We are an injection moulder with our own tool room and assembly line, and we want a floor robot to sell through retail chains.
We need a robot vacuum and mop with a charging dock, for homes with hard floors, rugs and pets.

1. Volume: 300,000 sets a year. We cannot tuft bristles and have no paint line.
2. The robot must pass under furniture with 110 mm of clearance and turn on the spot in a 400 mm gap, soft bristles aside.
3. It must cross door sills up to 20 mm high and travel at 0.25 m/s or faster.
4. Robot and dock together: 4 kg at most, without water or dirt.
5. It must sweep, also along walls, and hold at least 350 ml of dirt. Suction at the fan: 8,000 Pa.
6. In the same pass it must wipe a strip at least 230 mm wide, wetted over its whole width, from at least 200 ml of water.
7. One charge must last 2.8 hours at standard suction. Power at full suction: 45 W. A full recharge may take 8 hours.
8. It must map rooms in the dark and stop at stair edges. It must notice a touch anywhere on its front half, and notice when its top catches under furniture.
9. The owner must be able to clear hair from the brushes without tools.
10. The robot must find its dock and charge by itself. The dock may be 250 mm wide and 125 mm high, and may reach 100 mm out from the wall. It must run from our stock adapter: 20 V, 1 A, with a 5.5 × 2.1 mm plug.
11. The housing round the battery must be of flame class V-0. A service shop must be able to change the battery with a screwdriver.

---

## What the floor asks

The robot weighs about 3.3 kg. With 0.22 kg of water and 0.1 kg of dirt it weighs 3.6 kg, or 35 N. On carpet, rolling drag at a tenth of that is 3.5 N, and a wet pad pressed on with 3.5 N adds about 2 N. The two wheels must therefore push with 5.5 N all day.

A 20 mm sill is the peak. With a 35 mm wheel radius, the load's lever about the edge is √(35² − 15²) = 31.6 mm. With half the robot's weight, 18 N, on each wheel, that takes 0.57 N m.

## Fitting it all under the furniture

| Choice | Taken | Alternative, and why it loses |
|---|---|---|
| Mapping | Turning laser under a cap, 96 mm high | A camera under the lid saves 16 mm, which the 110 mm limit doesn't need, and it is blind in the dark |
| Battery | Eight cells bundled, 134 × 38 × 38 mm | A single layer is 65 mm deep, where 51 mm is free between caster well and roller bay, or 260 mm long, which hits the side brush's drive |
| Wheels | Sprung swing arms | On fixed axles, a 20 mm sill under the belly, which clears 11 mm, lifts the wheels 9 mm off the floor |
| Wiping | Sprung plate with a 260 mm pad | Two turning discs of 115 mm leave a dry line between them and need two gearmotors in the tank's room |
| Charging | Contacts high on the back | Contacts under the belly must lie ahead of the pad, so the dock would reach over 120 mm under the robot |

The battery lies in front, under the scanner. About the wheel axis its moment is 0.40 × 91.5 = 37 kg mm, against 0.22 × 132 = 29 for the water, so the battery more than balances a full tank. Bin, fan and tank follow behind the roller.

## Wheels that drop

The tyre is 70 mm across. Its mudguard tops out at 72.7 mm, just under the deck at 73 mm, so a larger wheel doesn't fit.

Each gear case is also the swing arm. It pivots on its motor's axis, 52 mm ahead of the axle, so the motor's leads twist instead of travelling. A 29° swing gives 52 × sin 29° = 25 mm of drop.

The arm spring pulls with about 10.6 N at a 32.8 mm lever, which is 6.7 N at the tyre. At standstill that stays below the wheel's load of about 9 N or more, so the body rests on the arms' upper stops. The full push of 7 N adds 7 × 35 / 52 = 4.7 N and can lift the body, so how much softer the spring must be has to be worked out. A stronger spring would lift the mop and roller off the floor.

- **Speed:** 4,600 rpm through 56:1 gives 82 rpm, or 0.30 m/s.
- **Push:** 0.25 N m at 35 mm gives 7 N per wheel, 14 N in all, against the 5.5 N needed. The peak of 0.6 N m is only 5% over the sill's 0.57, which leaves out the pad's drag, so a higher current limit has to be worked out.
- **Motor:** 0.25 N m through 56:1 at 73% efficiency takes 6 mN m. The 5 W motor gives 10; the peak's 15 is a short overload.
- **Last gear:** 0.6 N m at 17.6 mm is 34 N. On teeth 4.5 mm wide of module 0.8 that is about 32 MPa (form factor 0.3), which acetal stands as a peak.
- **Bushes:** at peak drive the teeth's 34 N and the wheel's 25 N load the one next to the gear with up to (34 × 12.7 + 25 × 4.3) / 7.5 = 72 N, or 2.9 MPa.

## Getting dirt and hair off the floor

The roller is 38 mm across and 154 mm long. A 12 W motor turns it at 8,800 / 7.3 = 1,200 rpm. The 0.05 N m needed takes 8.5 mN m at the motor, at 81% efficiency; the motor gives 13.

The roller's housing floats by about 7 mm on two pivots. Two skids limit how far the bristles sink in, and a ramp at the nose lifts the housing over edges. Since bristles can't be tufted here, bought strips are bonded into channels of the rubber sleeve. Two combs, and short teeth in the chamber beside them, strip hair. A guard with two sliding latches frees the roller, and the side brush pulls off its shaft.

The fan's 50 mm impeller at 41,000 rpm has a tip speed of 107 m/s. At a pressure coefficient of 0.6, 1.2 × 107² × 0.6 = 8,200 Pa; at 40,000 rpm it would be 7,900 Pa, 100 too few. A bellows joins the floating housing to the bin.

## Wetting a moving pad

A pump feeds five 0.8 mm jets, 42 mm apart, through a rail welded under the belly. The mop plate hangs by magnets on two sprung posts with 1.5 mm of float each way. The outermost jets lie 46 mm inside the pad's edges, so the cloth must carry the water there.

## Feeling and finding the way

The bumper slides 4 mm against two switches. The scanner's cap slides back 1.2 mm against a third. Six infrared sensors look down: two ahead, one at each side, and two behind the wheels, without which the robot would back up blind to stairs.

The dock sends three beams, parted by a baffle, to two receivers on the robot's back. Its contacts ride on plungers with 6 mm of travel. They push back with about 5 N when pressed home, against the wheels' 14 N.

## Supply and leads

The pack holds 14.8 V × 5.2 Ah = 77 Wh. Its leads go through a connector inside the bottom cover to the main board in front. Most other leads follow the rim or pass between roller bay and mudguards, clear of the arms. Those of the buttons, bin sensor, turret switch and power switch lie in loops, so they are plugged in with the top shell tipped up on its rear edge.

## Pieces and how they are made

At a 40-second cycle and 6,000 hours a year, one cavity gives 540,000 shots, so each large moulding needs one mould.

| Pieces | Material | Process, and what it asks |
|---|---|---|
| Chassis, bottom cover, top shell, wheel housings, dock shell and front | PC-ABS V0 | Moulded; mostly 2 to 3 mm walls, 0.5 to 1° draft |
| Lid, side walls, bumper, cap | ABS | Moulded in colour, since nothing is painted |
| Roller housing and guard, tank, mop plate | ABS | Moulded; tank halves welded |
| Bin, windows | PC | Moulded |
| Wheel arms and covers | PA6-GF30 | Moulded, with seats for pins and bushes |
| Gears, guard latches | Acetal | Moulded |
| Caster fork and roller, side brush hub | PA6 | Moulded |
| Tyres; roller blades, side brush | TPE; TPU | Moulded over hard cores |
| Bellows, plug, coupling | Silicone | Pressed and stripped off |
| Axles and caster stem; hinge pins | C10C steel; stainless 304 | Cold headed |
| Axle bushes | Bronze | Sintered |
| Contacts; bumper springs | Phosphor bronze; stainless 301 | Stamped |
| Coil springs | Stainless 304 | Coiled |
| Seals, pad | Foam, NBR, fabric | Die cut |
| Circuit boards | FR4 | Etched, then reflowed |

Motors, fan, pump, scanner, sensors, battery, ball bearings, filter and screws are bought.

## Building and servicing it

Wheel modules, roller module, top, bin and tank are built aside. The water rail is welded into the bare chassis first. Mop posts, caster, roller module, wheels and side drive follow, then pump, rear stair sensors, fan, main board and scanner. The top shell goes on with eight screws, then the bumper with its strip. Battery and bottom cover close the underside; roller, guard and side brush follow. Bin, lid, tank and mop come last.

To change the battery, pull off the side brush, undo six screws and unplug the connector.

## Check against the brief

1. **Volume, no tufting or painting:** met; 540,000 shots against 300,000 sets, bristles bought, colours moulded in.
2. **Size:** met; 96 mm high under 110, 353 mm across, and 365 mm when it turns about its wheels, or 383 mm over the side brush's rubber arms, within 400.
3. **Sills:** to be tested for a square 20 mm edge. The belly's rim starts at 20.3 mm and clears it by 0.3 mm, where a rim at 19.5 mm would catch by 0.5 mm; this leaves the rim's edge 1.4 mm high. Tolerances and the tyres' squash may use up the 0.3 mm and must be added up. By friction alone the tyres need 31.6 / 15 = 2.1 there, about twice what rubber gives, and the caster's steep dome may stop at the edge, so a coarser tread and a flatter dome must be drawn and tested too. Rounded sills are to be tested. **Speed:** met, 0.30 m/s against 0.25.
4. **Mass:** met by estimate, 3.55 kg of 4.
5. **Walls:** met on the right side, where the side brush reaches 25 mm past the robot's flank. **Dirt:** met, about 380 ml against 350 (159 × 54 × 50 mm less the filter). **Suction:** to be tested; the sum above gives 8,200 Pa, but as the 0.6 is a guess, the test must settle the speed. The exhaust's 81 holes add up to only 143 mm², a third of the duct, so it needs more; how many depends on the air flow.
6. **Wiping:** width met, 260 mm against 230; even wetting to be tested. **Water:** met, about 220 ml against 200, though the latch's tunnel dams off about 8 ml.
7. **Run time:** to be tested; 77 Wh over 2.8 hours allows 27 W. Roller and wheels take about 14, so standard suction must be set to keep all the rest within 13 W. **Power:** missed, and to be tested; fan, roller and wheels already take about 46 W, without scanner, boards and the drag of the teeth in point 9. The impeller must be narrower, which costs air flow; how much has to be worked out. **Recharge:** 5.2 / 0.93 = 5.6 hours plus the final taper, to be tested.
8. **Mapping:** to be tested. **Stairs:** to be tested, forward and in reverse. The two rear sensors look down beside the pad, 67 − 6 = 61 mm behind the axles, so they see an edge before the wheels reach it. By then the tail hangs over the edge, so how fast it may back up and still stop without tipping, with tank and bin full, has to be tested. **Touch:** missed at the bumper's ends, since it slides only straight back; its slots must give sideways too, and whether the switches feel that is to be tested. The cap feels a push from ahead, but misses one from the side or behind, so it must float all round and trip a switch each way.
9. **Hair:** met for taking out roller and side brush by hand. The hook supplied lifts wound hair, but tight windings may need scissors, which misses the brief. They must slide off the roller's end by hand, or the buyer must say whether a hook and cutter may be supplied. The combs are only 62 mm wide, and beside them just 1 mm is free round the roller. There 28 short teeth on the chamber's rear wall reach 0.3 mm into the bristles and comb the rest of its 154 mm. They cost drag, and are to be tested with long hair.
10. **Dock:** size met, 220 mm wide of 250, 110 mm high of 125 and 86 mm of 100 from the wall to the contacts. Adapter's voltage and plug size met. Its 1 A isn't shown: charging takes 0.93 × 16.8 = 15.6 of the 20 W, and the charger's losses and the boards must be added. Only 21 mm is free behind the socket, too little for most straight plugs, so it must be sunk or turned; a straight plug is to be tested. So is finding the dock.
11. **Flame class and battery change:** met; chassis and bottom cover enclose it in PC-ABS V0, and six screws free it.

Three more points stay open. The wet pad doesn't lift over rugs, so it needs a lift, or the buyer must accept rugs being left out while it wipes. The bristle strips depend on their bond, which needs a peel test, and the tank is held by a barb only 1.2 mm deep, whose hold has to be worked out.

## Backing towards a stair

The changes called for above aren't in the model below yet. The test of backing towards a stair holds up the robot's release, since it could fall on someone downstairs. The rest must be settled before moulds are cut and the fan is ordered.

design.py (build123d, millimetres) builds the pieces and their assembly, and ends with product, the parts list, where each made piece names the folder of its shop programs. Its other words: bodies: what moves as one, the first standing still; joins: how the copies of a body hold; joints: a tree, each at 0 in the pose drawn; stops: copies that meet at the end of a range; couples: gears, screws, belts and cables; followers: pushed along until they touch; plucks: bent aside at the tip; rolls: how it runs on the floor; springs: their two ends; cables: drawn only; order: each copy with the way it comes from, and how far; show: about six seconds of the product at work; along: threaded on before the wire is fixed; beside: lies by the product; bends: pressed aside as the other moves; limbs: a latch, tab or flap that bends as part of its piece; yearly: how many are made in a year; spec: the ratings, loads, sizes and flows of such a product; drives: what moves each axis; tools: tool points with their payload. Part 1 of 5:

FILE: design.py
"""Robot vacuum and mop with a laser turret, standing at its charging dock.

The robot looks toward -y and its left side is +x. Bearings are angles from straight ahead, toward the left.
"""
import math
from functools import cache

from build123d import *


# Moulding
WALL, THIN_WALL, STOUT_WALL, PLAY = 2, 1.8, 2.5, 0.2
DRAFT, RIB_DRAFT = 1, 0.5
BOSS_D, PILOT_D, CLEAR_D, COARSE_CLEAR_D = 5.8, 2.3, 3.3, 3.6  # for 2.9 thread-forming screws
SMALL_BOSS_D, SMALL_PILOT_D, SMALL_CLEAR_D = 4.6, 1.75, 2.6  # for 2.2 thread-forming screws
LEAD_IN, SPIGOT_D, SPIGOT_DEPTH = 0.4, 8.4, 2  # the chamfer of a seat; the collar that sets a housing on a boss
DIRECTOR, DIRECTOR_BITE = 0.4, 0.04  # the height of the ridge that starts an ultrasonic weld, drawn before it melts
SIDES = (1, -1)  # left, right

# Skin
SKIN_R, SKIN_Z, SKIN_LEAN = 174.5, 22, 3
BELLY_Z, BELLY_R, RIM_R, RIM_Z, RIM_TOP = 11, 141, 166.5, 20.3, 21.7  # the rim clears a sill of 20
BELLY_SEAM_Y = 28.8
FLOOR_Z, FLOOR_TOP = 24.3, 27.2  # the chassis' front floor
HULL_R, HULL_TOP, HULL_END = 163.5, 50, 121
DECK_Z, DECK_TOP, DECK_R = 73, 75, 169.3
LID_Z, LID_UNDER, LID_TOP, LID_FRONT_R, LID_HOLE_D = 75.5, 77, 79.5, 162, 88
SIDE_WALL_Y, SIDE_WALL_ROUND = 5.5, 8
SIDE_SCREWS_R, SIDE_SCREW_BEARINGS = 162, (104, 117)
VENT_FROM, VENT_MIDDLE, VENT_Z, VENT_PITCH, VENT_ROWS = 123, 128, 31, 4.5, 9
VENT_HOLES, VENT_HOLE_D, VENT_HOLE_PITCH = 9, 1.5, 2.5
SEAT_Z = 35  # the level of the axles, the pivots and most screw seats
WELLS = [(s * x, y) for s in SIDES for x, y in ((92, -113), (146, 50), (118, 75), (95, 66))]
MAGNETS = [(s * x, y) for s in SIDES for x, y in ((118, -72), (132, 62))]
MAGNET_SEAT_D = 6.1  # for a 6 x 3 disc magnet
COVER_SCREWS = [(s * x, y, z) for s in SIDES for x, y, z in ((61.5, -126.5, 14), (90.5, -63, 14), (157.5, 11, 19.8))]

# Bumper
BUMPER_Z, BUMPER_TOP, BUMPER_LIP_R, BUMPER_END_Y, BUMPER_TRAVEL = 25.5, 80, 166.5, 0.6, 4
STRIP_R, STRIP_INNER_R, STRIP_TOP, STRIP_SCREWS_R = 176.5, 167.7, 28, 171
STRIP_SCREW_BEARINGS, STRIP_SEAT_Z, LUG_TOP = (10, 37, 64, 84.5), 24, 31
STRIP_RELIEF_R, STRIP_RELIEFS, STRIP_GROOVE_R, STRIP_END_CHAMFER = 169.7, ((11.5, 24), (72, 83)), 172.5, 5  # the reliefs lie beside the cliff sensors
GUIDE_X, GUIDE_Y, GUIDE_D = 76, -132, 4.5
FRONT_WINDOW = (65, 32, 74, 4)  # half width, bottom, top, corner radius
SIDE_WINDOW, SIDE_WINDOW_BEARING = (24, 45.5, 64.5, 2.5), 72.5
WINDOW_TAPER, GLUE_GAP = 20, 0.09
LEAF_BEARING, LEAF_Z, LEAF_TOP, LEAF_T, LEAF_SCREW_R = 42, 35, 46, 0.3, 157.5
LEAF_WIDTH, LEAF_ROOT, LEAF_LENGTH, LEAF_BEND, LEAF_TAB, LEAF_BEND_R = 7, 8, 34, 3.4, 9, 1.2
BUMP_SWITCH_BEARING, BUMP_SWITCH_R, BUMP_SWITCH_Z, SWITCH_HOLE_X, SWITCH_T = 24, 159.25, 29, -4, 5.8
EYE_BEARINGS = (-SIDE_WINDOW_BEARING, -14, 0, 14, SIDE_WINDOW_BEARING)  # infrared sensors behind the windows

# Turret and buttons
LIDAR_Y, TURRET_D, TURRET_Z, TURRET_TOP, TURRET_SILL = -65, 80, 87, 96, 78.5
TURRET_POSTS = ((52, 4.5), (-52, 4.5), (180, 8))  # bearing, width
TURRET_SCREWS_R, TURRET_SCREW_BEARINGS, TURRET_SEAT_Z = 49, (60, -60, 180), 74.2
TURRET_TAIL, TURRET_SPRING_Z, TURRET_SWITCH_AT = 54, 70.6, (14, 66.6)  # from the axis to the spring's seat; the switch's x and z
LIDAR_SCREWS, LIDAR_SEAT_Z, LIDAR_PILOT = [(s * x, y) for s in SIDES for x, y in ((38, -71), (24, -96))], 62, 8
BUTTON_Y, BUTTON_Z, BUTTON_D, BUTTON_XS = -131, 71.4, 12.6, (-17.5, 0, 17.5)
KEY_BOARD_Z, KEY_SCREW_X, BOARD_T, TACT_HEIGHT, KEY_TRAVEL = 65, 31, 1.6, 3.1, 0.5
POWER_SWITCH_AT, POWER_SWITCH_Z = (-62, -6), 71
TOOL_AT, TOOL_Z = (-84, 100), 70

# Wheel modules. The arm's own z runs outward from the motor's face, its own x back toward the axle.
WHEEL_X, WHEEL_Y, TYRE_D, TYRE_WIDTH, HUB_D = 117, 6, 70, 22, 56
TREAD_BLOCKS, TREAD_DEPTH, TYRE_POCKETS = 24, 1.6, 48
PIVOT_Y, ARM_X, ARM_SWING = -46, 129.3, 29
ARM_LENGTH = WHEEL_Y - PIVOT_Y
BAY_IN_X, BAY_OUT_X, BAY_WALL, HOOD_WALL = 103.5, 146, 2.3, 3
WHEEL_GAP = (129, -36.5, 44.5)  # the opening round the tyre: outer x, front y, rear y
ARM_DEPTH, ARM_COVER_T, SLEEVE_D, SLEEVE_LENGTH, TRUNNION_D = 12.2, 1.7, 27.6, 9, 8
CRADLE_D = SLEEVE_D + 2 * PLAY
WHEEL_STAGES = ((0.5, 12, 48), (0.7, 12, 46), (0.8, 12, 44))  # module, pinion, wheel; 56:1
FIRST_GEAR_ANGLE, GEAR_WIDTH, GEAR_LAYERS = 40, 4.5, (2.4, 7.4)
GEAR_SHIFT, GEAR_PIN_D, GEAR_PIN_Z, GEAR_PIN_LENGTH = 0.25, 2, 0.9, 14
ARM_SCREWS = [(17, -7), (52, 23), (-6, 15)]
MOTOR_SCREW_R, WASHER_T, WHEEL_SHAFT_D, ROLLER_SHAFT_D, SHAFT_FLAT = 8, 0.5, 2, 2.3, 0.4
AXLE_D, AXLE_HUB_D, AXLE_GEAR_D, BUSH_D, BUSH_LENGTH, BUSH_SEATS = 5, 4.6, 5.4, 8, 5, (-10.5, -3)
HOUSING_SCREWS, STOP_WALL = [(135, -76), (153.5, 24), (96, 38)], 3
SPRING_X, SPRING_Z, SPRING_FROM, SPRING_TO, SPRING_D, SPRING_WIRE = 139.7, 67.8, -48, 24, 7.5, 0.8
FINGER, DROP_SWITCH_AT = (22, 2), (137, -64.7)  # the arm's finger: reach, half thickness
DROP_SWITCH, DROP_PLUNGER_SEAT, DROP_TRAVEL = (12.8, 5.8, 5.4), 1.5, 1.2

# Caster
CASTER_Y, CASTER_WELL_D, CASTER_D, CASTER_TRAIL, CASTER_ROLLER_D, CASTER_ROLLER_WIDTH = -132, 48, 46, 9, 24, 20
CASTER_ROOF, CASTER_BOSS_TOP, STEM_D, STEM_Z = 34, 45, 4, 26.5
CASTER_PIN_D, CASTER_PIN_LENGTH, CASTER_NECK = 3, 28, 2.8
CASTER_LUG_HALF, CASTER_LUG_Z = 3.2, (8.5, 15.3)
CASTER_SLIT, CASTER_SLIT_TOP = 1.2, 14.2  # frees the outer jaw of each lug, so that it springs

# Main roller
ROLLER_X, ROLLER_Y, ROLLER_D, ROLLER_LENGTH, ROLLER_LEAN = -5, -29, 38, 154, 21
ROLLER_Z = ROLLER_D / 2
CORE_D, SLEEVE_OUT_D, BLADE_ANGLES, BRISTLE_ANGLES = 22, 25, (65, 115, 245, 295), (-4.5, 4.5, 175.5, 184.5)
ROLLER_GAP = (98.5, -56.5, 19)  # the opening round the module: half width, front y, rear y
CHAMBER_R, CHAMBER_Z, CHAMBER_FROM, CHAMBER_TO = 20, 7, -96.6, 80
SHELF_Z, SHELF_END = 9, 17.3
NOSE_Y, NOSE_Z, SKID_Y, SKID_Z, SKID_WIDTH = -55.5, 14, -40, 1.5, 2.4  # the ramp that lifts the module over a sill, and the skids that it rides on
FLOAT_Y, FLOAT_SWING, FLOAT_SINK, FLOAT_PIN_D, FLOAT_SEAT_X, FLOAT_PIN_X = 12, 7, 3, 6, 100, 105
LUG_Y, CHANNEL_R = -60.8, 15  # the tips of the lugs that end the module's drop; the lips of the bristles' channels
HOOD_HALF, HOOD_FRONT, HOOD_TOP = 32, -30, 54
THROAT = (-35, 25, 37, 52)  # the air way from hood to bin: x and z
ROLLER_MOTOR_AT = (-48, 51)  # y, z
ROLLER_STAGES = ((0.7, 14, 42), (0.8, 14, 34))  # 7.3:1
ROLLER_LAYERS, CASE_END = (84.6, 89.6), 94.5
CLUSTER_PIN = (80.9, 96.9)  # from, to
CASE_SCREWS, CASE_COVER_SCREWS = [(-49.5, 31.5), (-20, 42)], [(-12.2, 30), (-33, 60.5), (-49, 19.5)]
GUARD_Z, MOUTH = 3, (-86, 77, -45, -14.5)
GUARD_HOOK_XS, GUARD_BARB_Z = (-89, 72), 22.5
LATCH_XS, LATCH_Y, LATCH_LENGTH, LATCH_WIDTH, LATCH_TRAVEL = (46, -56), 7, 40, 12, 4
LATCH_HOLD, LATCH_BEVEL = 1.6, 30  # how far a latch lies over its ledge; the slope that pushes it back as the guard is shut
LATCH_POST, LATCH_SPRING = (13.8, -3.3), (9.5, 24, 3.4, 6.9)  # post x, y; spring from, to, y, z
LATCH_COIL, PLUNGER_COIL = (3.6, 2.9), (5.2, 4.3)  # outer and inner diameter

# Side brush
BRUSH_AT, BRUSH_R, BRUSH_ARM_R, BRUSH_HUB_D, BRUSH_WELL_D, BULGE_R, BULGE_Z = (-120, -88), 82, 39, 25, 31, 42, 9.6
BRUSH_TURN, BRUSH_ARM_Z, BRUSH_ARM_T, BRUSH_KNEE_R, BRUSH_DROOP = 229, 7.3, 3.4, 23, 15
TUFT_ROWS = [(33, 5.4, 2.4, 1.6), (39.5, 3.6, 2.4, 1.6), (46, 2.2, 4, 1.6), (54, 1.3, 5.2, 1.4), (66, 0.8, 6.2, 1.2), (BRUSH_R, 0.6, 7, 1)]  # r, z, width, height
BRUSH_MOTOR_AT, BRUSH_SCREWS = (-97, -90), [(-112, -106), (-104, -70), (-80, -105)]
BRUSH_SQUARE, BRUSH_KNOB = 4, [(1.35, 8), (1.35, 7.3), (1.8, 6.9), (1.8, 6.5), (1.2, 5.9), (0, 5.9)]  # the end of the gearmotor's shaft

# Sensors, battery and boards
CLIFFS = [(s * x, y, s * bearing) for s in SIDES for x, y, bearing in ((46.5, -151, 17), (155.5, -27.5, 80))]
CARPET_AT, CARPET_PORT_D = (-40, -114.5), 14
CLIFF_SENSOR, CLIFF_EAR, CLIFF_SOCKET = (27, 7.8, 5.5), (31, 2.65), (7, 4.4, 5)
REAR_CLIFF_AT, REAR_CLIFF_EAR, REAR_CLIFF_TOP = (137.5, 67.5), 10.5, 5  # beside the mop; from the sensor's middle to its screw; its height over the seat
CARPET_TOP = 25.4
LABELS = ((-52, 52, -108, -66), (-80, 80, 27.5, 38.5))  # the recesses for the rating plates: x and y
BATTERY, BATTERY_Y, BATTERY_ROOF = (134, 38, 38), -85.5, 52.5  # 4S2P of 18650 cells in their sleeve
CONNECTOR, CONNECTOR_AT, POLE_PITCH = (10, 18, 7), (-77, -77), 3  # the pack's plug, under the bottom cover
BOARD_Z, BOARD_REAR, BOARD_SCREWS = 57, -68, [(s * x, y) for s in SIDES for x, y in ((78, -74), (46, -138))]
SPEAKER_AT, SPEAKER_D, SPEAKER_SCREW, EAR_Z, EAR_T = (-72, 99), 26, (-53.5, 99), 20.5, 1.5

# Bin and fan
WELL = (87.3, 23, 81, 55.8)  # half width, front y, rear y, top
BIN, BIN_WALL = (82, 24.2, 77, 13.5, 72.5), 2  # half width, front y, rear y, bottom, top
BIN_RIM_Y, DOOR_SEAL_T, DOOR_HOOK_Z, DOOR_HOOK_LENGTH, DOOR_TAB = 76, 1.5, 43, 16, 11
DOOR_HINGE_X, DOOR_HINGE_REACH, KNUCKLE_R, KNUCKLE_T, DOOR_SWING, DOOR_LATCH_SWING = -84.4, 18, 2.1, 3.5, 190, 6
BIN_MAGNET_AT, BIN_SENSOR, BIN_SENSOR_Y, BIN_SENSOR_EAR = (-68, 62), (10, 3, 8), 20.8, 6.6  # x, z; width, depth, height; its face; from there to its screw
FLAP_T, FLAP_LAP, FLAP_ROOT, FLAP_SWING = 0.5, 2.5, 6, 70
HANDLE_X, HANDLE_Y, HANDLE_Z, HANDLE_SWING = 73.5, 52, 74.5, 168
HANDLE_PIN_D, HANDLE_PIN_LENGTH = 2, 7.2
FILTER = (50, 21.5, 55.5, 64.5, 74.5)  # half width, bottom, top, front y, rear y
FILTER_SEAL, FILTER_GAP = (2, 3.5), 1.4  # the foam's width and depth, and the room that it is squeezed into
PLENUM_R, PLENUM_Z, PLENUM_TOP = 26, 17, 38
FAN_Y, FAN_D, FAN_Z, FAN_SCREWS = 117, 64, 42, [(31, 142), (-31, 142), (-33, 92)]
NOZZLE, DUCT_FROM, DUCT_TO = (87, 108, 43, 63), 40, 122

# Tank and mop
TANK_X, TANK_Y, TANK_SEAM, TANK_TOP, TANK_SIDE_DRAFT = 123, 118, 28, 69.7, 2
NECK_X, NECK_Y, NECK_TOP = 42.5, 153.5, 58.5
FILL_AT, FILL_D, TANK_BARB = (-78, 134), 14, 1.2  # the barb is the depth that the tank's latch catches by
VALVE_AT, VALVE_D, COUPLING_D = (104, 35), 8, 10  # x, z
PUMP_AT, PUMP_SCREW, NIPPLE_AT = (58, 101), (70, 111), (48, 89)
RAIL_WIDTH, RAIL_Z, RAIL_TOP, RAIL_GROOVE, JET_D, JET_PITCH = 9, 8.6, 11.7, (5, 1.5), 0.8, 42
TUBE_D, NIPPLE_D, NIPPLE_TOP = 3, 2.8, 18.5  # for silicone tube 2 x 3
BLANK, BLANK_SEAM = (143, 22, 30.5, 65.5), 0.8  # the blanked dust outlet: bearing, width, bottom, top; the groove round it
RAMP = (101, 40.5, 52, 4.5)  # half width, front y, rear y, bottom
MOP_X, MOP_Y, MOP_R, MOP_Z, MOP_T, PAD_T, PAD_STRIP = 131, 53, 169, 3.5, 3, 3, (118, 10)
MOP_POST_X, MOP_POST_Y, MOP_POST_D, MOP_FLOAT = 108.5, 93, 11, 1.5
MOP_MAGNET_Z, MOP_SPRING_Z, MOP_ROOF_Z, MOP_COIL = 5, 13, 22, (5.8, 5)

# Charging contacts and dock. The dock's own origin is the middle of its front, on the floor.
CONTACT_X, CONTACT_Y, CONTACT_Z, CONTACT = 30, 172, 64, (13, 8, 18, 0.3)  # width, height, leg, thickness
CONTACT_BEND_R, CONTACT_SCREW = 0.9, 13.5
TAB_X, TAB_Z, BAND_Z, RECEIVER_X, RECEIVER_Y, RECEIVER_Z = 42, 59, 70, 9, 171.4, 65
RECEIVER_EAR = (7, -8)  # from the receiver's tip to its screw
DOCK_Y, DOCK_HALF, DOCK_DEPTH, DOCK_Z, DOCK_TOP, DOCK_ROUND = 189, 110, 47, 2, 110, 12
DOCK_WINDOW_Z, DOCK_LIP_Z, DOCK_WALL = 41, 108, 3
DOCK_SCREW_X, DOCK_SCREW_ZS = 92, (22, 52, 86)
DOCK_PEG, DOCK_WINDER = (88, 99, 8, 23), (60, 21, 78, 7)  # x, z, diameter, length; half width, bottom, top, height
PLUNGER, PLUNGER_BACK, PLUNGER_TRAVEL, PLUNGER_RELIEF = (10, 60, 75), 14, 6, 1.5  # half width, bottom, top
BAFFLE = (20, 4.6)  # half width and half height
DOCK_BOARD_Y, DOCK_BOARD_SCREWS, JACK_AT = 26, [(-48, 30), (48, 30)], (-74, 14)
DOCK_FEET = [(s * 96, y) for s in SIDES for y in (6.5, 40)]


# Sketches

def polygon(points, r=0):
    """A face through the points. A point's third value is the radius of its corner."""
    face = Face(Wire.make_polygon([p[:2] for p in points]))
    face = face if face.normal_at().Z > 0 else Face(Wire.make_polygon([p[:2] for p in points[::-1]]))
    for p in points:
        if radius := p[2] if len(p) > 2 else r:
            face = face.fillet_2d(radius, [face.vertices().sort_by_distance(p[:2])[0]])
    return face


def rect(x0, x1, y0, y1, r=0):
    return polygon([(x0, y0), (x1, y0), (x1, y1), (x0, y1)], r)


def patch(width, height, x=0, y=0, r=0):
    return rect(x - width / 2, x + width / 2, y - height / 2, y + height / 2, r)


def circle(d, x=0, y=0):
    return Face(Wire.make_circle(d / 2, Plane((x, y, 0))))


def circles(d, spots):
    return [circle(d, *spot[:2]) for spot in spots]


def ring(outer, inner, x=0, y=0):
    return circle(outer, x, y) - circle(inner, x, y)


def polar(r, angle, x=0, y=0):
    return x + r * math.cos(math.radians(angle)), y + r * math.sin(math.radians(angle))


def ahead(r, bearing, x=0, y=0):
    return polar(r, bearing - 90, x, y)


def sector(inner, outer, start, end):
    """Part of a ring about the body's centre, between two bearings."""
    arcs = [Edge.make_three_point_arc(*(ahead(r, b) for b in (start, (start + end) / 2, end))) for r in (inner, outer)]
    return Face(Wire([*arcs, *(Edge.make_line(ahead(inner, b), ahead(outer, b)) for b in (start, end))]))


def hull(*discs):
    """The outline of a belt round the discs (x, y, radius), which are listed anticlockwise."""
    pairs = list(zip(discs, discs[1:] + discs[:1]))
    normals = [math.degrees(math.atan2(b[1] - a[1], b[0] - a[0]) - math.acos((a[2] - b[2]) / math.dist(a[:2], b[:2]))) for a, b in pairs]
    edges = []
    for (a, b), before, after in zip(pairs, normals[-1:] + normals, normals):
        edges.append(Edge.make_three_point_arc(*(polar(a[2], t, *a[:2]) for t in (before, before + (after - before) % 360 / 2, after))))
        edges.append(Edge.make_line(polar(a[2], after, *a[:2]), polar(b[2], after, *b[:2])))
    return Face(Wire(edges))


def slot(start, end, width):
    return hull((*start, width / 2), (*end, width / 2))


def both_sides(points):
    """A left half's points, followed by those of the right half."""
    return points + [(-p[0], *p[1:]) for p in points[::-1]]


def mirrored(*faces):
    return [f for face in faces for f in (face, face.mirror(Plane.YZ))]


def around(face, count, start=0):
    return [Rot(0, 0, start + 360 * k / count) * face for k in range(count)]


def gear(module, teeth, shift):
    """Involute teeth of 20 degrees with a tenth of a module of backlash. The first tooth lies on +x."""
    pressure, pitch = math.radians(20), module * teeth / 2
    base, tip, root = pitch * math.cos(pressure), pitch + module * (0.9 + shift), pitch - module * (1.25 - shift)

    def half_tooth(r):
        angle = math.acos(min(base / r, 1))
        on_pitch = (math.pi / 2 + 2 * shift * math.tan(pressure) - 0.1) / teeth
        return math.degrees(on_pitch + math.tan(pressure) - pressure - math.tan(angle) + angle)

    flank, edges = (root, (max(base, root) + tip) / 2, tip), []
    for k in range(teeth):
        middle, following = 360 * k / teeth, 360 * (k + 1) / teeth
        rising, falling = ([polar(r, middle + way * half_tooth(r)) for r in flank] for way in (-1, 1))
        edges += [Edge.make_three_point_arc(*rising), Edge.make_line(rising[2], falling[2]), Edge.make_three_point_arc(*falling[::-1]),
                  Edge.make_line(falling[0], polar(root, following - half_tooth(root)))]
    return Face(Wire(edges))


# Features. Along x a sketch is drawn in (y, z), along y in (x, z).

def prisms(sketches, start, end, draft=DRAFT, axis="z"):
    """The sketches, extruded from start to end. They shrink on the way by the draft."""
    plane, way = {"x": (Plane.YZ, 1), "y": (Plane.XZ, -1), "z": (Plane.XY, 1)}[axis]
    solids = []
    for face in (f for sketch in (sketches if isinstance(sketches, list) else [sketches]) for f in sketch.faces()):
        solid = Solid.extrude(Pos(0, 0, way * start) * face, (0, 0, way * (end - start)))
        if draft:
            walls = [f for f in solid.faces() if abs(f.normal_at().Z) < 0.5]
            solid = solid.draft(walls, Plane((0, 0, way * start), z_dir=(0, 0, way * (end - start))), draft)
        solids.append(plane * solid)
    return solids


def prism(sketch, start, end, draft=DRAFT, axis="z"):
    return prisms(sketch, start, end, draft, axis)[0]


def turned(profile, x=0, y=0):
    """The profile (radius, height), revolved about an upright axis."""
    return Pos(x, y) * Rot(0, 0, 83) * Solid.revolve(Plane.XZ * polygon(profile), 360, Axis.Z)


def cut(solids):
    add(solids, mode=Mode.SUBTRACT)


def keep(solid):
    add(solid, mode=Mode.INTERSECT)


def pad(sketches, start, end, draft=DRAFT, axis="z"):
    add(prisms(sketches, start, end, draft, axis))


def pocket(sketches, start, end, draft=DRAFT, axis="z"):
    cut(prisms(sketches, start, end, draft, axis))


def rib(sketches, tip, root, axis="z"):
    """A rib, wall or boss, drawn at its tip. It grows toward its root."""
    pad(sketches, tip, root, -RIB_DRAFT, axis)


def hole(d, spots, mouth, end, axis="z"):
    """Cored holes, which narrow from their mouth. Those in a thin wall are straight."""
    pocket(circles(d, spots), mouth, end, RIB_DRAFT if abs(end - mouth) > 4 else 0, axis)


def lead_in(d, at, mouth, end, axis="z"):
    """The chamfer at the mouth of a bore."""
    pocket(circle(d + 2 * LEAD_IN, *at), mouth, mouth + math.copysign(LEAD_IN + 0.1, end - mouth), 45, axis)


def seat(d, at, mouth, end, axis="z"):
    """A straight bore for a press fit, with its lead-in."""
    pocket(circle(d, *at), mouth, end, 0, axis)
    lead_in(d, at, mouth, end, axis)


def spigots(spots):
    """Collars under a housing's screw seats, which slip over the bosses and so set it in place."""
    for x, y in spots:
        inner, outer, tip = BOSS_D / 2 + 0.06, SPIGOT_D / 2, SEAT_Z - SPIGOT_DEPTH
        add(turned([(inner, SEAT_Z), (inner + 0.03, tip + LEAD_IN), (inner + LEAD_IN, tip), (outer - 0.05, tip), (outer, SEAT_Z)], x, y))


def director(outer, inner, foot):
    """Adds the ridge between two outlines, 0.8 apart, that starts an ultrasonic weld."""
    tip = foot + DIRECTOR + DIRECTOR_BITE
    add(prism(outer, foot, tip, 35) - prism(inner, foot, tip, -35))


def lean(height, angle):
    return height * math.tan(math.radians(angle))


def skin_r(z):
    return SKIN_R - lean(z - SKIN_Z, SKIN_LEAN)


def skin(inset=0, bottom=SKIN_Z, top=BUMPER_TOP):
    """The cone of the body's sides, or one that lies inside it."""
    return turned([(0, bottom), (skin_r(bottom) - inset, bottom), (skin_r(top) - inset, top), (0, top)])


def belly(lift=0, top=RIM_TOP):
    """The dish of the underside, or one that lies inside it."""
    return turned([(0, BELLY_Z + lift), (BELLY_R - lift / 6, BELLY_Z + lift), (RIM_R - lift, RIM_Z + lift / 2), (RIM_R - lift, top), (0, top)])


def on_bearing(bearing):
    """Turns what is drawn straight ahead round the body's centre."""
    return Rot(0, 0, bearing)


def centre_distance(stage):
    return stage[0] * (stage[1] + stage[2]) / 2


def tip_r(stage):
    return stage[0] * (stage[2] / 2 + 0.9 - GEAR_SHIFT)


def direction(start, end):
    return math.degrees(math.atan2(end[1] - start[1], end[0] - start[0]))


def apex(start, end, near, far, way):
    """The axis that lies near from start and far from end, to the left (1) or right (-1) of their line."""
    span = math.dist(start, end)
    return polar(near, direction(start, end) + way * math.degrees(math.acos((near ** 2 + span ** 2 - far ** 2) / (2 * near * span))), *start)


def mesh_turns(axes, stages):
    """How far each gear of a train is turned so that its teeth lie in the gaps of the one before."""
    turns = [0]
    for start, end, (_, pinion, wheel) in zip(axes, axes[1:], stages):
        line = direction(start, end)
        turns.append((line + 180 - 180 / wheel - (turns[-1] - line) * pinion / wheel) % (360 / wheel))
    return turns


FIRST_GEAR_AT = polar(centre_distance(WHEEL_STAGES[0]), FIRST_GEAR_ANGLE)
AXLE_AT = (ARM_LENGTH, 0)
SECOND_GEAR_AT = apex(FIRST_GEAR_AT, AXLE_AT, *map(centre_distance, WHEEL_STAGES[1:]), 1)
WHEEL_AXES = [(0, 0), FIRST_GEAR_AT, SECOND_GEAR_AT, AXLE_AT]
WHEEL_MOTOR_SCREWS = [polar(MOTOR_SCREW_R, FIRST_GEAR_ANGLE + a) for a in (90, -90)]
ROLLER_AT = (ROLLER_Y, ROLLER_Z)
CLUSTER_AT = apex(ROLLER_MOTOR_AT, ROLLER_AT, *map(centre_distance, ROLLER_STAGES), 1)
ROLLER_AXES = [ROLLER_MOTOR_AT, CLUSTER_AT, ROLLER_AT]
ROLLER_MOTOR_SCREWS = [polar(MOTOR_SCREW_R, direction(ROLLER_MOTOR_AT, CLUSTER_AT) + a, *ROLLER_MOTOR_AT) for a in (90, -90)]
STRIP_SCREWS = [ahead(STRIP_SCREWS_R, s * b) for s in SIDES for b in STRIP_SCREW_BEARINGS]
SIDE_SCREWS = [ahead(SIDE_SCREWS_R, s * b) for s in SIDES for b in SIDE_SCREW_BEARINGS]
TURRET_SCREWS = [ahead(TURRET_SCREWS_R, b, 0, LIDAR_Y) for b in TURRET_SCREW_BEARINGS]
LEAF_SCREWS = [ahead(LEAF_SCREW_R, s * LEAF_BEARING) for s in SIDES]
BAY_SCREWS = [(s * x, y) for s in SIDES for x, y in HOUSING_SCREWS]
BUTTONS = [(x, BUTTON_Y) for x in BUTTON_XS]
KEY_SCREWS = [(s * KEY_SCREW_X, BUTTON_Y) for s in SIDES]
CONTACT_SCREWS = [(s * CONTACT_X, CONTACT_Y - CONTACT_SCREW) for s in SIDES]
MOP_POSTS = [(s * MOP_POST_X, MOP_POST_Y) for s in SIDES]
SWITCH_SCREWS = [tuple((on_bearing(s * BUMP_SWITCH_BEARING) * Pos(SWITCH_HOLE_X, -BUMP_SWITCH_R)).position)[:2] for s in SIDES]
RECEIVER_SCREWS = [(s * (RECEIVER_X + RECEIVER_EAR[0]), RECEIVER_Y + RECEIVER_EAR[1]) for s in SIDES]
REAR_CLIFF_SCREWS = [(s * (REAR_CLIFF_AT[0] - REAR_CLIFF_EAR), REAR_CLIFF_AT[1]) for s in SIDES]
BIN_SENSOR_SCREW, BIN_SENSOR_Z = (BIN_MAGNET_AT[0], BIN_SENSOR_Y - BIN_SENSOR_EAR), BIN_MAGNET_AT[1] - BIN_SENSOR[2] / 2
JETS = [(k * JET_PITCH, NIPPLE_AT[1]) for k in range(-2, 3)]
INNER_Z = BELLY_Z + STOUT_WALL
SLIDING_POST_D, LATCH_SPRING_LENGTH = SMALL_BOSS_D - PLAY, LATCH_SPRING[1] - LATCH_SPRING[0]
TURRET_TRAVEL, TURRET_TAIL_Y = DROP_TRAVEL, LIDAR_Y + TURRET_TAIL
TURRET_SWITCH_Y = TURRET_TAIL_Y + DROP_TRAVEL + STOP_WALL
TURRET_SWITCH_SCREW = (TURRET_SWITCH_AT[0] + SWITCH_HOLE_X, TURRET_SWITCH_Y + DROP_SWITCH[2] / 2)
LUG_Z = SEAT_Z + (FLOOR_TOP - SEAT_Z + (FLOAT_Y - LUG_Y) * math.sin(math.radians(FLOAT_SINK))) / math.cos(math.radians(FLOAT_SINK))
FLOAT_RISE = (FLOAT_Y - ROLLER_Y) * math.sin(math.radians(FLOAT_SWING)) + (SEAT_Z - ROLLER_Z) * (1 - math.cos(math.radians(FLOAT_SWING)))


# Chassis and shells

def cliff_outlines(length, width, r):
    return [Pos(x, y) * Rot(0, 0, bearing) * patch(length, width, r=r) for x, y, bearing in CLIFFS]


def battery_bay(grow):
    return patch(BATTERY[0] + 2 + 2 * grow, BATTERY[1] + 2 + 2 * grow, 0, BATTERY_Y, 2 + grow)


def plenum(grow, front):
    r = PLENUM_R + grow
    return circle(2 * r, 0, FAN_Y) + rect(-r, r, front, FAN_Y)


def cradle(radius):
    """The section of the trough that a wheel arm pivots in."""
    return circle(2 * radius, PIVOT_Y, SEAT_Z) & rect(PIVOT_Y - 20, PIVOT_Y + 20, 0, SEAT_Z)


def rail_outline(grow):
    return slot(JETS[0], JETS[-1], RAIL_WIDTH + 2 * grow)


def coupling_hole():
    return prism(circle(COUPLING_D - 0.08, *VALVE_AT), TANK_Y - 4, TANK_Y + 90, 0, "y")


@cache
def make_chassis():
    """The base part: the rear belly with bin well, plenum and tank bay, and a raised front floor. The inside is."""
    gap_x, gap_front, gap_rear = ROLLER_GAP
    tyre_x, _, tyre_rear = WHEEL_GAP
    well_x, well_front, well_rear, well_top = WELL
    ramp_x, ramp_front, ramp_rear, ramp_z = RAMP
    wall_front, wall_x, step_y = PIVOT_Y + CRADLE_D / 2 + PLAY, BAY_IN_X - WALL, BELLY_SEAM_Y + 2.2
    bay_y, bay_x = TANK_Y - 0.5, NECK_X - 1
    with BuildPart() as chassis:
        # Rear belly and what stands on it
        pad(mirrored(polygon([(wall_x, wall_front), (BAY_IN_X, wall_front), (BAY_IN_X, tyre_rear), (tyre_x, tyre_rear), (tyre_x, BELLY_SEAM_Y + 0.2),
                              (BAY_OUT_X + 1, BELLY_SEAM_Y + 0.2), (BAY_OUT_X + 1, step_y), (tyre_x + WALL, step_y),
                              (tyre_x + WALL, tyre_rear + WALL), (wall_x, tyre_rear + WALL)])), BELLY_Z + 1, SEAT_Z, RIB_DRAFT)
        step = polygon([(BELLY_SEAM_Y, BELLY_Z), (step_y + 0.4, BELLY_Z), (step_y + 0.2, FLOOR_TOP), (BELLY_SEAM_Y - 0.2, FLOOR_TOP)])
        add([prism(step, s * BAY_OUT_X, s * HULL_R, 0, "x") for s in SIDES])
        pad(mirrored(sector(HULL_R - 2.6, HULL_R + 0.8, 100.6, HULL_END + 0.2)), RIM_Z - 1, FLOOR_TOP, RIB_DRAFT)
        pad(rect(-well_x - 2.2, well_x + 2.2, well_front - 2.2, well_rear + 2.2, 5) - rect(-well_x, well_x, well_front, well_rear, 2.8), BELLY_Z + 1, well_top, RIB_DRAFT)
        pad(plenum(WALL, well_rear + 1) - plenum(0, well_rear), BELLY_Z + 1, PLENUM_TOP, RIB_DRAFT)
        pad(mirrored(polygon([(bay_x - 2.8, bay_y - 2.8), (117, bay_y - 2.8), (117, bay_y), (bay_x, bay_y), (bay_x, NECK_Y - 1.5), (bay_x - 2.8, NECK_Y - 1.5)])),
            BELLY_Z + 1, DECK_Z, RIB_DRAFT)
        pad(rect(1 - bay_x, bay_x - 1, NECK_Y - 3.2, NECK_Y - 1), BELLY_Z + 1, NECK_TOP, RIB_DRAFT)
        rib(mirrored(rect(59.4, 60.6, bay_y - 1, 152), rect(99.4, 100.6, bay_y - 1, 129)), SKIN_Z, BELLY_Z + 1)  # the tank slides on these
        rib(circles(BOSS_D, [p for p in WELLS + BAY_SCREWS if p[1] > BELLY_SEAM_Y]), SEAT_Z, BELLY_Z + 1)
        rib(circles(BOSS_D, FAN_SCREWS), PLENUM_TOP, BELLY_Z + 1)
        rib(patch(1.2, 14, DUCT_TO - 3.5, sum(NOZZLE[:2]) / 2), NOZZLE[2] - 2.9, BELLY_Z + 1)  # carries the fan duct
        rib(ring(SPEAKER_D + 2.9, SPEAKER_D + 0.2, *SPEAKER_AT), INNER_Z + 7, BELLY_Z + 1)
        rib([patch(14, 1.3, PUMP_AT[0] - 2, PUMP_AT[1] + s * 7.25) for s in SIDES], INNER_Z + 12, BELLY_Z + 1)
        rib(circle(NIPPLE_D, *NIPPLE_AT), NIPPLE_TOP, BELLY_Z + 1)
        rib(circles(SMALL_BOSS_D, [SPEAKER_SCREW, PUMP_SCREW, *REAR_CLIFF_SCREWS]), EAR_Z, BELLY_Z + 1)
        rib(mirrored(patch(10.4, 18, REAR_CLIFF_AT[0], REAR_CLIFF_AT[1] - 0.5)), EAR_Z, BELLY_Z + 1)  # the seats of the rear cliff sensors
        pad(mirrored(rect(FLOAT_SEAT_X, wall_x + 1, FLOAT_Y - 6, FLOAT_Y + 6)), BELLY_Z + 1, SEAT_Z, RIB_DRAFT)  # the seats of the roller module's pivots
        rib(mirrored(rect(well_x + 1, 152, 57.3, 58.7), rect(well_x - 4, 137, 82.3, 83.7), rect(109.3, 110.7, tyre_rear + 1, 83)), SEAT_Z - 3, BELLY_Z + 1)
        keep(belly(1, DECK_TOP))
        plan = polygon(both_sides([(gap_x, gap_rear), (gap_x, wall_front), (BAY_IN_X, wall_front), (BAY_IN_X, tyre_rear), (tyre_x, tyre_rear),
                                   (tyre_x, BELLY_SEAM_Y), (BAY_OUT_X - 0.5, BELLY_SEAM_Y), (BAY_OUT_X - 0.5, BELLY_SEAM_Y + 0.6), (180, BELLY_SEAM_Y + 0.6), (180, 180)]))
        add((belly() - belly(STOUT_WALL, DECK_Z)) & prism(plan, 0, DECK_Z, 0))
        pad(circles(MOP_POST_D + 4, MOP_POSTS), BELLY_Z, MOP_ROOF_Z + WALL, 0.7)  # the sleeves of the mop's posts
        pad(mirrored(sector(HULL_R - 1, skin_r(FLOOR_Z) - 2.3, 100.6, HULL_END)), RIM_TOP, RIM_TOP + WALL, 0)
        # Ramp ahead of the mop, cored from above
        add(prism(polygon([(ramp_front, BELLY_Z + 1), (ramp_front, BELLY_Z), (ramp_rear - 4.5, ramp_z, 2), (ramp_rear, ramp_z), (ramp_rear + 0.2, BELLY_Z + 1)]), -ramp_x, ramp_x, 0, "x")
            & prism(rect(-ramp_x, ramp_x, ramp_front - 1, ramp_rear + 9, 5), BELLY_Z + 1, 0, 10))
        trough = polygon([(ramp_front + 1.4, INNER_Z), (ramp_rear - 3.8, ramp_z + WALL), (ramp_rear - WALL, ramp_z + WALL), (ramp_rear - 1.8, INNER_Z)])
        cut([prism(trough, x0, x1, 0, "x") & prism(rect(x0, x1, 30, 60), INNER_Z, 0, 2) for x0, x1 in ((0.7, 86.5), (-86.5, -0.7), (90.3, 98), (-98, -90.3))])
        # Front floor and what stands on it
        pad(circle(2 * HULL_R) & polygon(both_sides([(wall_x, gap_front), (wall_x, PIVOT_Y - 15), (BAY_OUT_X, PIVOT_Y - 15), (BAY_OUT_X, step_y), (180, step_y), (180, -180)])),
            FLOOR_Z, FLOOR_TOP, 0)
        pad(mirrored(sector(HULL_R - 1, skin_r(FLOOR_TOP) - 2.4, 95.5, 100.4)), FLOOR_Z, FLOOR_TOP, 0)
        pad(sector(HULL_R - 2.2, HULL_R, -HULL_END, HULL_END), FLOOR_TOP, HULL_TOP, RIB_DRAFT)
        pad(mirrored(rect(BAY_OUT_X, BAY_OUT_X + BAY_WALL, PIVOT_Y - 10, BELLY_SEAM_Y + 1)), FLOOR_TOP, SEAT_Z, RIB_DRAFT)
        trough_wall = cradle(CRADLE_D / 2 + THIN_WALL) + polygon([(PIVOT_Y - 16, FLOOR_Z), (PIVOT_Y - 8, FLOOR_Z), (PIVOT_Y - 8, SEAT_Z), (PIVOT_Y - 15.8, SEAT_Z)])
        for s in SIDES:
            add(prism(trough_wall - cradle(CRADLE_D / 2), s * 100, s * ARM_X, 0, "x") & prism(rect(s * (wall_x + 0.9), s * (ARM_X - 0.3), -70, -20), 15, 40, RIB_DRAFT))
        rib([battery_bay(2)], BATTERY_ROOF + WALL, FLOOR_Z + 1)
        pad(circle(CASTER_WELL_D + 4, 0, CASTER_Y), FLOOR_TOP, CASTER_ROOF + WALL)
        rib(circle(STEM_D + 4.4, 0, CASTER_Y), CASTER_BOSS_TOP, CASTER_ROOF + 1)
        front_bosses = [p for p in WELLS + BAY_SCREWS + BRUSH_SCREWS if p[1] < BELLY_SEAM_Y]
        rib(circles(BOSS_D, front_bosses), SEAT_Z, FLOOR_TOP)
        rib(circles(BOSS_D - 0.4, BOARD_SCREWS), BOARD_Z, FLOOR_TOP)
        rib(circles(BOSS_D, LIDAR_SCREWS), LIDAR_SEAT_Z, BATTERY_ROOF + 1)
        rib(circles(SMALL_BOSS_D, LEAF_SCREWS), LEAF_TOP, FLOOR_TOP)
        rib(circles(BOSS_D, [p for p in COVER_SCREWS if p[2] > INNER_Z + 2]), FLOOR_TOP + 5, FLOOR_TOP)
        rib(mirrored(*(on_bearing(b) * rect(-0.7, 0.7, 1 - HULL_R, -inner) for b, inner in ((10, 154), (30, 121.5))), rect(24, 46, -132.7, -131.3) - circle(CASTER_WELL_D + 2, 0, CASTER_Y)),
            FLOOR_TOP + 14, FLOOR_TOP)
        switch_clips = [on_bearing(BUMP_SWITCH_BEARING) * patch(1.4, 5, s * 7.25, 4.5 - HULL_R) for s in SIDES]
        pad(mirrored(*switch_clips), FLOOR_TOP, BUMP_SWITCH_Z + 1.2, 0)
        pad(circles(SMALL_BOSS_D, SWITCH_SCREWS), FLOOR_TOP, BUMP_SWITCH_Z, 0)
        # What hangs under the front floor
        add([prism(circle(BOSS_D, x, y), z + THIN_WALL, FLOOR_Z, -RIB_DRAFT) for x, y, z in COVER_SCREWS])
        pad(mirrored(circle(GUIDE_D, GUIDE_X, GUIDE_Y)), FLOOR_Z, RIM_TOP - 0.2, 0)
        pad([(a - b) & circle(2 * HULL_R - 0.4) for a, b in zip(cliff_outlines(CLIFF_EAR[0] + 2.8, 10.6, 2.2), cliff_outlines(CLIFF_EAR[0] + 0.3, 8.1, 0.9))], FLOOR_Z, SKIN_Z, 0)
        pad(patch(CONNECTOR[0] + 3, CONNECTOR[1] + 3, *CONNECTOR_AT, r=1.5) - patch(CONNECTOR[0] + 0.4, CONNECTOR[1] + 0.4, *CONNECTOR_AT), FLOOR_Z, FLOOR_Z - 1.8, 0)
        rib(circle(12.8, *CARPET_AT), INNER_Z + 1.5, FLOOR_Z)
        # Pockets, notches and holes
        pocket(battery_bay(0), FLOOR_Z, BATTERY_ROOF, RIB_DRAFT)
        pocket(circle(CASTER_WELL_D + 0.4, 0, CASTER_Y), FLOOR_Z, CASTER_ROOF)
        hole(STEM_D + 0.3, [(0, CASTER_Y)], CASTER_ROOF, CASTER_BOSS_TOP)
        hole(10.4, [CARPET_AT], INNER_Z + 1.5, CARPET_TOP + 0.1)
        hole(7.5, [CARPET_AT], CARPET_TOP, FLOOR_TOP)
        hole(11, [BRUSH_AT], FLOOR_Z, FLOOR_TOP)
        pocket(cliff_outlines(CLIFF_SOCKET[0] + 1, CLIFF_SOCKET[1] + 1, 0.5), FLOOR_Z, FLOOR_TOP, 0)
        pocket(patch(CONNECTOR[0] + 1, 18, CONNECTOR_AT[0], gap_front, 2), FLOOR_Z - 1, FLOOR_TOP + 1, 0)  # for the battery's harness
        pocket(rect(-6, 6, RIM_R - 7, RIM_R - STOUT_WALL - 0.15), RIM_TOP, RIM_TOP - TANK_BARB - 0.1, 0)  # for the barb of the tank's latch
        pocket(rail_outline(0.15), BELLY_Z, RAIL_TOP, 0)
        pocket(rect(*LABELS[1], r=1), BELLY_Z, BELLY_Z + 0.3, 0)
        hole(1.4, [NIPPLE_AT], BELLY_Z, NIPPLE_TOP)
        hole(MOP_POST_D + 0.4, MOP_POSTS, BELLY_Z, MOP_ROOF_Z)
        hole(SLIDING_POST_D + 0.35, MOP_POSTS, MOP_ROOF_Z, MOP_ROOF_Z + WALL)
        hole(SMALL_PILOT_D, [SPEAKER_SCREW, PUMP_SCREW, *REAR_CLIFF_SCREWS], EAR_Z, INNER_Z)
        pocket(mirrored(patch(7.4, 12.4, *REAR_CLIFF_AT)), BELLY_Z, EAR_Z + 1, 0)  # the rear cliff sensors look through these
        hole(SMALL_PILOT_D, SWITCH_SCREWS, BUMP_SWITCH_Z, FLOOR_Z)
        pocket(polygon([(gap_rear - 1, BELLY_Z), (gap_rear + 4.5, BELLY_Z), (gap_rear - 1, BELLY_Z + 1.6)]), -gap_x, gap_x, 0, "x")  # the bevel behind the roller module
        pocket(rect(THROAT[0] - 2.7, THROAT[1] + 2.7, well_front - 3, well_front + 1), well_top, THROAT[2] - 2.7, RIB_DRAFT)
        pocket(rect(-PLENUM_R, PLENUM_R, well_rear - 1, well_rear + 3), well_top, PLENUM_Z, RIB_DRAFT)
        pocket(mirrored(on_bearing(LEAF_BEARING) * patch(LEAF_TAB + 1, 3.4, 0, 1 - HULL_R)), HULL_TOP, LEAF_TOP - 3)
        pocket(mirrored(on_bearing(BUMP_SWITCH_BEARING) * patch(13.4, 4, 0, 1 - HULL_R)), HULL_TOP, BUMP_SWITCH_Z, RIB_DRAFT)
        cut(coupling_hole())
        for s in SIDES:
            cut([prism(circle(TRUNNION_D + PLAY, PIVOT_Y, SEAT_Z), s * (BAY_OUT_X - 1), s * (BAY_OUT_X + 3), 0, "x"),
                 prism(circle(FLOAT_PIN_D + PLAY, FLOAT_Y, SEAT_Z), s * (FLOAT_SEAT_X - 1), s * (BAY_IN_X + 1), 0, "x")])
        hole(PILOT_D, front_bosses, SEAT_Z, FLOOR_TOP)
        hole(PILOT_D, [p for p in WELLS + BAY_SCREWS if p[1] > BELLY_SEAM_Y and abs(p[0]) < BELLY_R], SEAT_Z, INNER_Z + 1)
        hole(PILOT_D, [p for p in WELLS if abs(p[0]) > BELLY_R], SEAT_Z, RIM_Z - 1)
        hole(PILOT_D, FAN_SCREWS, PLENUM_TOP, INNER_Z + 2)
        hole(PILOT_D, BOARD_SCREWS, BOARD_Z, FLOOR_TOP + 8)
        hole(PILOT_D, LIDAR_SCREWS, LIDAR_SEAT_Z, LIDAR_SEAT_Z - LIDAR_PILOT)
        hole(SMALL_PILOT_D, LEAF_SCREWS, LEAF_TOP, FLOOR_TOP + 5)
        cut([prism(circle(PILOT_D, x, y), z + THIN_WALL, z + 10.3, RIB_DRAFT) for x, y, z in COVER_SCREWS])
    return chassis.part


def bulge(lift):
    """The swelling of the bottom cover round the side brush, or one that lies inside it."""
    z = BULGE_Z + lift
    dome = turned([(0, z), (BULGE_R - 11, z, 40), (BULGE_R - lift, z + 1.6), (BULGE_R - lift + 0.5, RIM_TOP), (0, RIM_TOP)], *BRUSH_AT)
    return dome & turned([(0, z - 1), (149 - lift / 2, z - 1), (161 - lift, RIM_Z - 1 + lift / 2), (161 - lift, DECK_Z), (0, DECK_Z)])

@cache
def make_bottom_cover():
    gap_x, gap_front, _ = ROLLER_GAP
    front, seam = WHEEL_GAP[1], BELLY_SEAM_Y - 0.3
    with BuildPart() as cover:
        add([belly(), bulge(0)])
        cut([belly(STOUT_WALL, DECK_Z), bulge(STOUT_WALL)])
        add([prism(circle(CASTER_WELL_D + 3.4, 0, CASTER_Y), BELLY_Z + 1, RIM_TOP, RIB_DRAFT) & belly(),
             prism(circle(BRUSH_WELL_D + 3.2, *BRUSH_AT), BULGE_Z + 1, RIM_TOP, RIB_DRAFT) & (belly() + bulge(0)),
             *(prism(circle(9.4, x, y), BELLY_Z + 1, z + THIN_WALL) & belly() for x, y, z in COVER_SCREWS)])
        pad([patch(40, 1.3, x, BATTERY_Y + s * (BATTERY[1] / 2 + 1.3)) for x, s in ((40, 1), (-40, 1), (48, -1))], INNER_Z, INNER_Z + 3, 0)
        pad(circle(CARPET_PORT_D + 2, *CARPET_AT), INNER_Z, INNER_Z + 1.4, 0)
        pad(patch(1.3, 12, *CONNECTOR_AT), INNER_Z, FLOOR_Z - CONNECTOR[2] - 0.1, RIB_DRAFT)  # keeps the battery's connector in its rim
        add([prism(frame, RIM_TOP - 0.1, BELLY_Z, -RIB_DRAFT) & belly(1) for frame in cliff_outlines(CLIFF_EAR[0] + 1, 6, 0)])  # carry the cliff sensors' ears
        keep(prism(polygon(both_sides([(gap_x, gap_front), (gap_x, front + 4.2), (BAY_IN_X, front + 4.2), (BAY_IN_X, front), (BAY_OUT_X - 0.4, front),
                                       (BAY_OUT_X - 0.4, seam), (180, seam), (180, -180)])), 0, DECK_Z, 0))
        hole(CASTER_WELL_D + 0.2, [(0, CASTER_Y)], RIM_TOP, BULGE_Z)
        hole(BRUSH_WELL_D + 0.2, [BRUSH_AT], RIM_TOP, BULGE_Z - 1)
        pocket(cliff_outlines(CLIFF_SENSOR[0] + 1.4, 9, 2), BELLY_Z, RIM_TOP, 0)
        pocket(rect(*LABELS[0], r=1.5) - circle(CARPET_PORT_D + 3, *CARPET_AT) - circle(CASTER_WELL_D + 5, 0, CASTER_Y), BELLY_Z, BELLY_Z + 0.3, 0)
        cut(turned([(0, BELLY_Z), (CARPET_PORT_D / 2, BELLY_Z), (3.6, INNER_Z + 0.8), (3.6, INNER_Z + 2), (0, INNER_Z + 2)], *CARPET_AT))
        for x, y, z in COVER_SCREWS:
            cut([prism(circle(6.2, x, y), z, BULGE_Z - 1, -DRAFT), prism(circle(CLEAR_D, x, y), z, z + WALL, 0)])
    return cover.part


def contact_slots():
    return prisms([patch(CONTACT[0] + 0.6, 1.6, s * CONTACT_X, CONTACT_Z + 0.4) for s in SIDES], CONTACT_Y - 7, CONTACT_Y + 2, 0, "y")


def receiver_holes():
    return prisms([circle(5, s * RECEIVER_X, RECEIVER_Z) for s in SIDES], RECEIVER_Y - 3.4, RECEIVER_Y + 3, 0, "y")


def tool_outline(grow):
    return patch(72 + 2 * grow, 16 + 2 * grow, *TOOL_AT, r=3 + grow)


def drop_switch_fork(x):
    """A rib that straddles a wheel drop switch and holds it down on its seat."""
    y, half, top = DROP_SWITCH_AT[1], DROP_SWITCH[1] / 2 + 0.1, DROP_SWITCH_Z + DROP_SWITCH[2] + 0.1
    notch = polygon([(y - half - LEAD_IN, top - 2.5), (y + half + LEAD_IN, top - 2.5), (y + half, top), (y - half, top)])
    return prism(patch(1.2, 2 * half + 3.4, x, y), top - 2.5, DECK_Z, -RIB_DRAFT) - prism(notch, x - 2, x + 2, 0, "x")


@cache
def make_top_shell():
    """The deck under the lid, with its skirts, screw wells and the tab that carries the charging contacts. The deck is."""
    well_x, well_front, well_rear, well_top = WELL
    band_x = TANK_X - lean(BAND_Z - SKIN_Z, TANK_SIDE_DRAFT) - 0.2
    opening = rect(-well_x - 0.4, well_x + 0.4, well_front - 0.4, well_rear + 0.4, 3.2)
    with BuildPart() as shell:
        add(skin(0, TAB_Z, DECK_TOP) - skin(WALL, TAB_Z, DECK_Z))
        keep(prism(polygon(both_sides([(band_x, DECK_TOP), (band_x, BAND_Z), (TAB_X, BAND_Z), (TAB_X - 0.2, TAB_Z, 2)])), 118, 180, 0, "y"))
        pad(circle(2 * HULL_R) + (circle(2 * DECK_R) & rect(-180, 180, SIDE_WALL_Y + SIDE_WALL_ROUND, 180)), DECK_Z, DECK_TOP, 0)
        add([prism(patch(CONTACT[0] + 2, CONTACT[1] + 2, s * CONTACT_X, CONTACT_Z + CONTACT[1] / 2, 1), CONTACT_Y, CONTACT_Y - 6, -DRAFT, "y") - skin(1) for s in SIDES])
        pad(sector(HULL_R - 2.2, HULL_R, -99, 99), DECK_Z, HULL_TOP + PLAY)
        pocket([on_bearing(b) * patch(14.6, 6, 0, 1 - HULL_R) for b in EYE_BEARINGS], HULL_TOP, HULL_TOP + 11.2)
        pad(rect(-well_x - 1.9, well_x + 1.9, well_front - 1.9, well_rear + 1.9, 4.7), well_top + PLAY, DECK_Z, -DRAFT)
        pad(circles(10, WELLS), DECK_Z, SEAT_Z)
        rib(circles(SMALL_BOSS_D, KEY_SCREWS), KEY_BOARD_Z + BOARD_T, DECK_Z)
        spigots(WELLS[:1])
        x, y = WELLS[len(WELLS) // 2]  # two cheeks on the opposite boss clock the shell, and leave room for its shrinkage
        cheeks = polygon([(y + BOSS_D / 2 + 0.06, SEAT_Z), (y + BOSS_D / 2 + 0.09, SEAT_Z - SPIGOT_DEPTH + LEAD_IN), (y + BOSS_D / 2 + LEAD_IN, SEAT_Z - SPIGOT_DEPTH),
                          (y + SPIGOT_D, SEAT_Z - SPIGOT_DEPTH), (y + SPIGOT_D, SEAT_Z)])
        cheek = prism(cheeks, x - SPIGOT_D, x + SPIGOT_D, 0, "x") & prism(circle(SPIGOT_D, x, y), SEAT_Z, SEAT_Z - SPIGOT_DEPTH)
        add([cheek, cheek.mirror(Plane.XZ.offset(-y))])
        rib(circles(SMALL_BOSS_D, CONTACT_SCREWS), CONTACT_Z + CONTACT[3], DECK_Z)
        rib(circles(SMALL_BOSS_D, RECEIVER_SCREWS), RECEIVER_Z + EAR_T / 2, DECK_Z)
        rib(circle(SMALL_BOSS_D, *BIN_SENSOR_SCREW), BIN_SENSOR_Z + EAR_T, DECK_Z)
        rib(circle(SMALL_BOSS_D, *TURRET_SWITCH_SCREW), TURRET_SWITCH_AT[1] + SWITCH_T / 2, DECK_Z)
        rib([patch(6, 1.3, TURRET_SWITCH_AT[0] + 4, TURRET_SWITCH_Y + DROP_SWITCH[2] + 0.8)], TURRET_SWITCH_AT[1], DECK_Z)  # backs the turret's switch
        pad(patch(3, 1.6, 0, TURRET_TAIL_Y + LATCH_SPRING_LENGTH + 0.8), DECK_Z, TURRET_SPRING_Z - 1.6, 0.1)  # the seat of the turret's spring
        add([drop_switch_fork(s * (DROP_SWITCH_AT[0] + dx)) for s in SIDES for dx in (-4, 4)])
        rib(patch(1.3, 10, -82, ROLLER_Y - 2), ROLLER_Z + CHAMBER_R + THIN_WALL + FLOAT_RISE, DECK_Z)  # ends the roller's float
        rib(patch(1.3, 14, DUCT_TO - 3.5, sum(NOZZLE[:2]) / 2), NOZZLE[3] + 2.9, DECK_Z)  # holds the fan duct down
        rib(patch(1.4, 4, DUCT_TO + 1.2, sum(NOZZLE[:2]) / 2), NOZZLE[2] + 5, DECK_Z)  # keeps the duct on and the muffler in
        pad(patch(28, 22, *POWER_SWITCH_AT, r=3), DECK_Z, POWER_SWITCH_Z - WALL)
        pad(tool_outline(2.4), DECK_Z, TOOL_Z - THIN_WALL)
        pad(circles(13, MAGNETS), DECK_Z, DECK_Z - 0.6, 0)
        pad([ring(8.6, MAGNET_SEAT_D, *p) for p in MAGNETS], DECK_Z - 0.6, DECK_Z - 3.6, 0)
        pocket(opening, well_top, DECK_TOP + 1, -DRAFT)
        pocket(patch(24.4, 18.4, *POWER_SWITCH_AT, r=1.2), DECK_TOP, POWER_SWITCH_Z)
        pocket(patch(19.1, 12.8, *POWER_SWITCH_AT), POWER_SWITCH_Z, POWER_SWITCH_Z - WALL, 0)
        pocket(tool_outline(0.7), DECK_TOP, TOOL_Z)
        pocket(circles(7.4, WELLS), DECK_TOP, SEAT_Z + WALL)
        hole(10, MAGNETS, DECK_TOP, DECK_Z + 0.6)
        hole(COARSE_CLEAR_D, WELLS, SEAT_Z, SEAT_Z + WALL)
        hole(SMALL_CLEAR_D, SIDE_SCREWS, DECK_Z, DECK_TOP)
        pocket([slot((x, y + 0.1), (x, y + TURRET_TRAVEL - 0.1), SLIDING_POST_D + PLAY) for x, y in TURRET_SCREWS], DECK_Z, DECK_TOP, 0)
        pocket([slot((x, y), (x, y + TURRET_TRAVEL), 6.6) for x, y in TURRET_SCREWS], DECK_TOP, TURRET_SEAT_Z, 0)
        pocket(slot((0, LIDAR_Y), (0, LIDAR_Y + TURRET_TRAVEL), TURRET_D + 5), DECK_Z, DECK_TOP, 0)
        hole(SMALL_PILOT_D, [TURRET_SWITCH_SCREW], TURRET_SWITCH_AT[1] + SWITCH_T / 2, DECK_Z + 0.8)
        hole(BUTTON_D + 0.5, BUTTONS, DECK_Z, DECK_TOP)
        hole(SMALL_PILOT_D, KEY_SCREWS, KEY_BOARD_Z + BOARD_T, DECK_Z)
        hole(SMALL_PILOT_D, CONTACT_SCREWS, CONTACT_Z + CONTACT[3], DECK_Z - 1)
        hole(SMALL_PILOT_D, RECEIVER_SCREWS, RECEIVER_Z + EAR_T / 2, DECK_Z)
        hole(SMALL_PILOT_D, [BIN_SENSOR_SCREW], BIN_SENSOR_Z + EAR_T, DECK_Z)
        cut(contact_slots() + receiver_holes())
    return shell.part
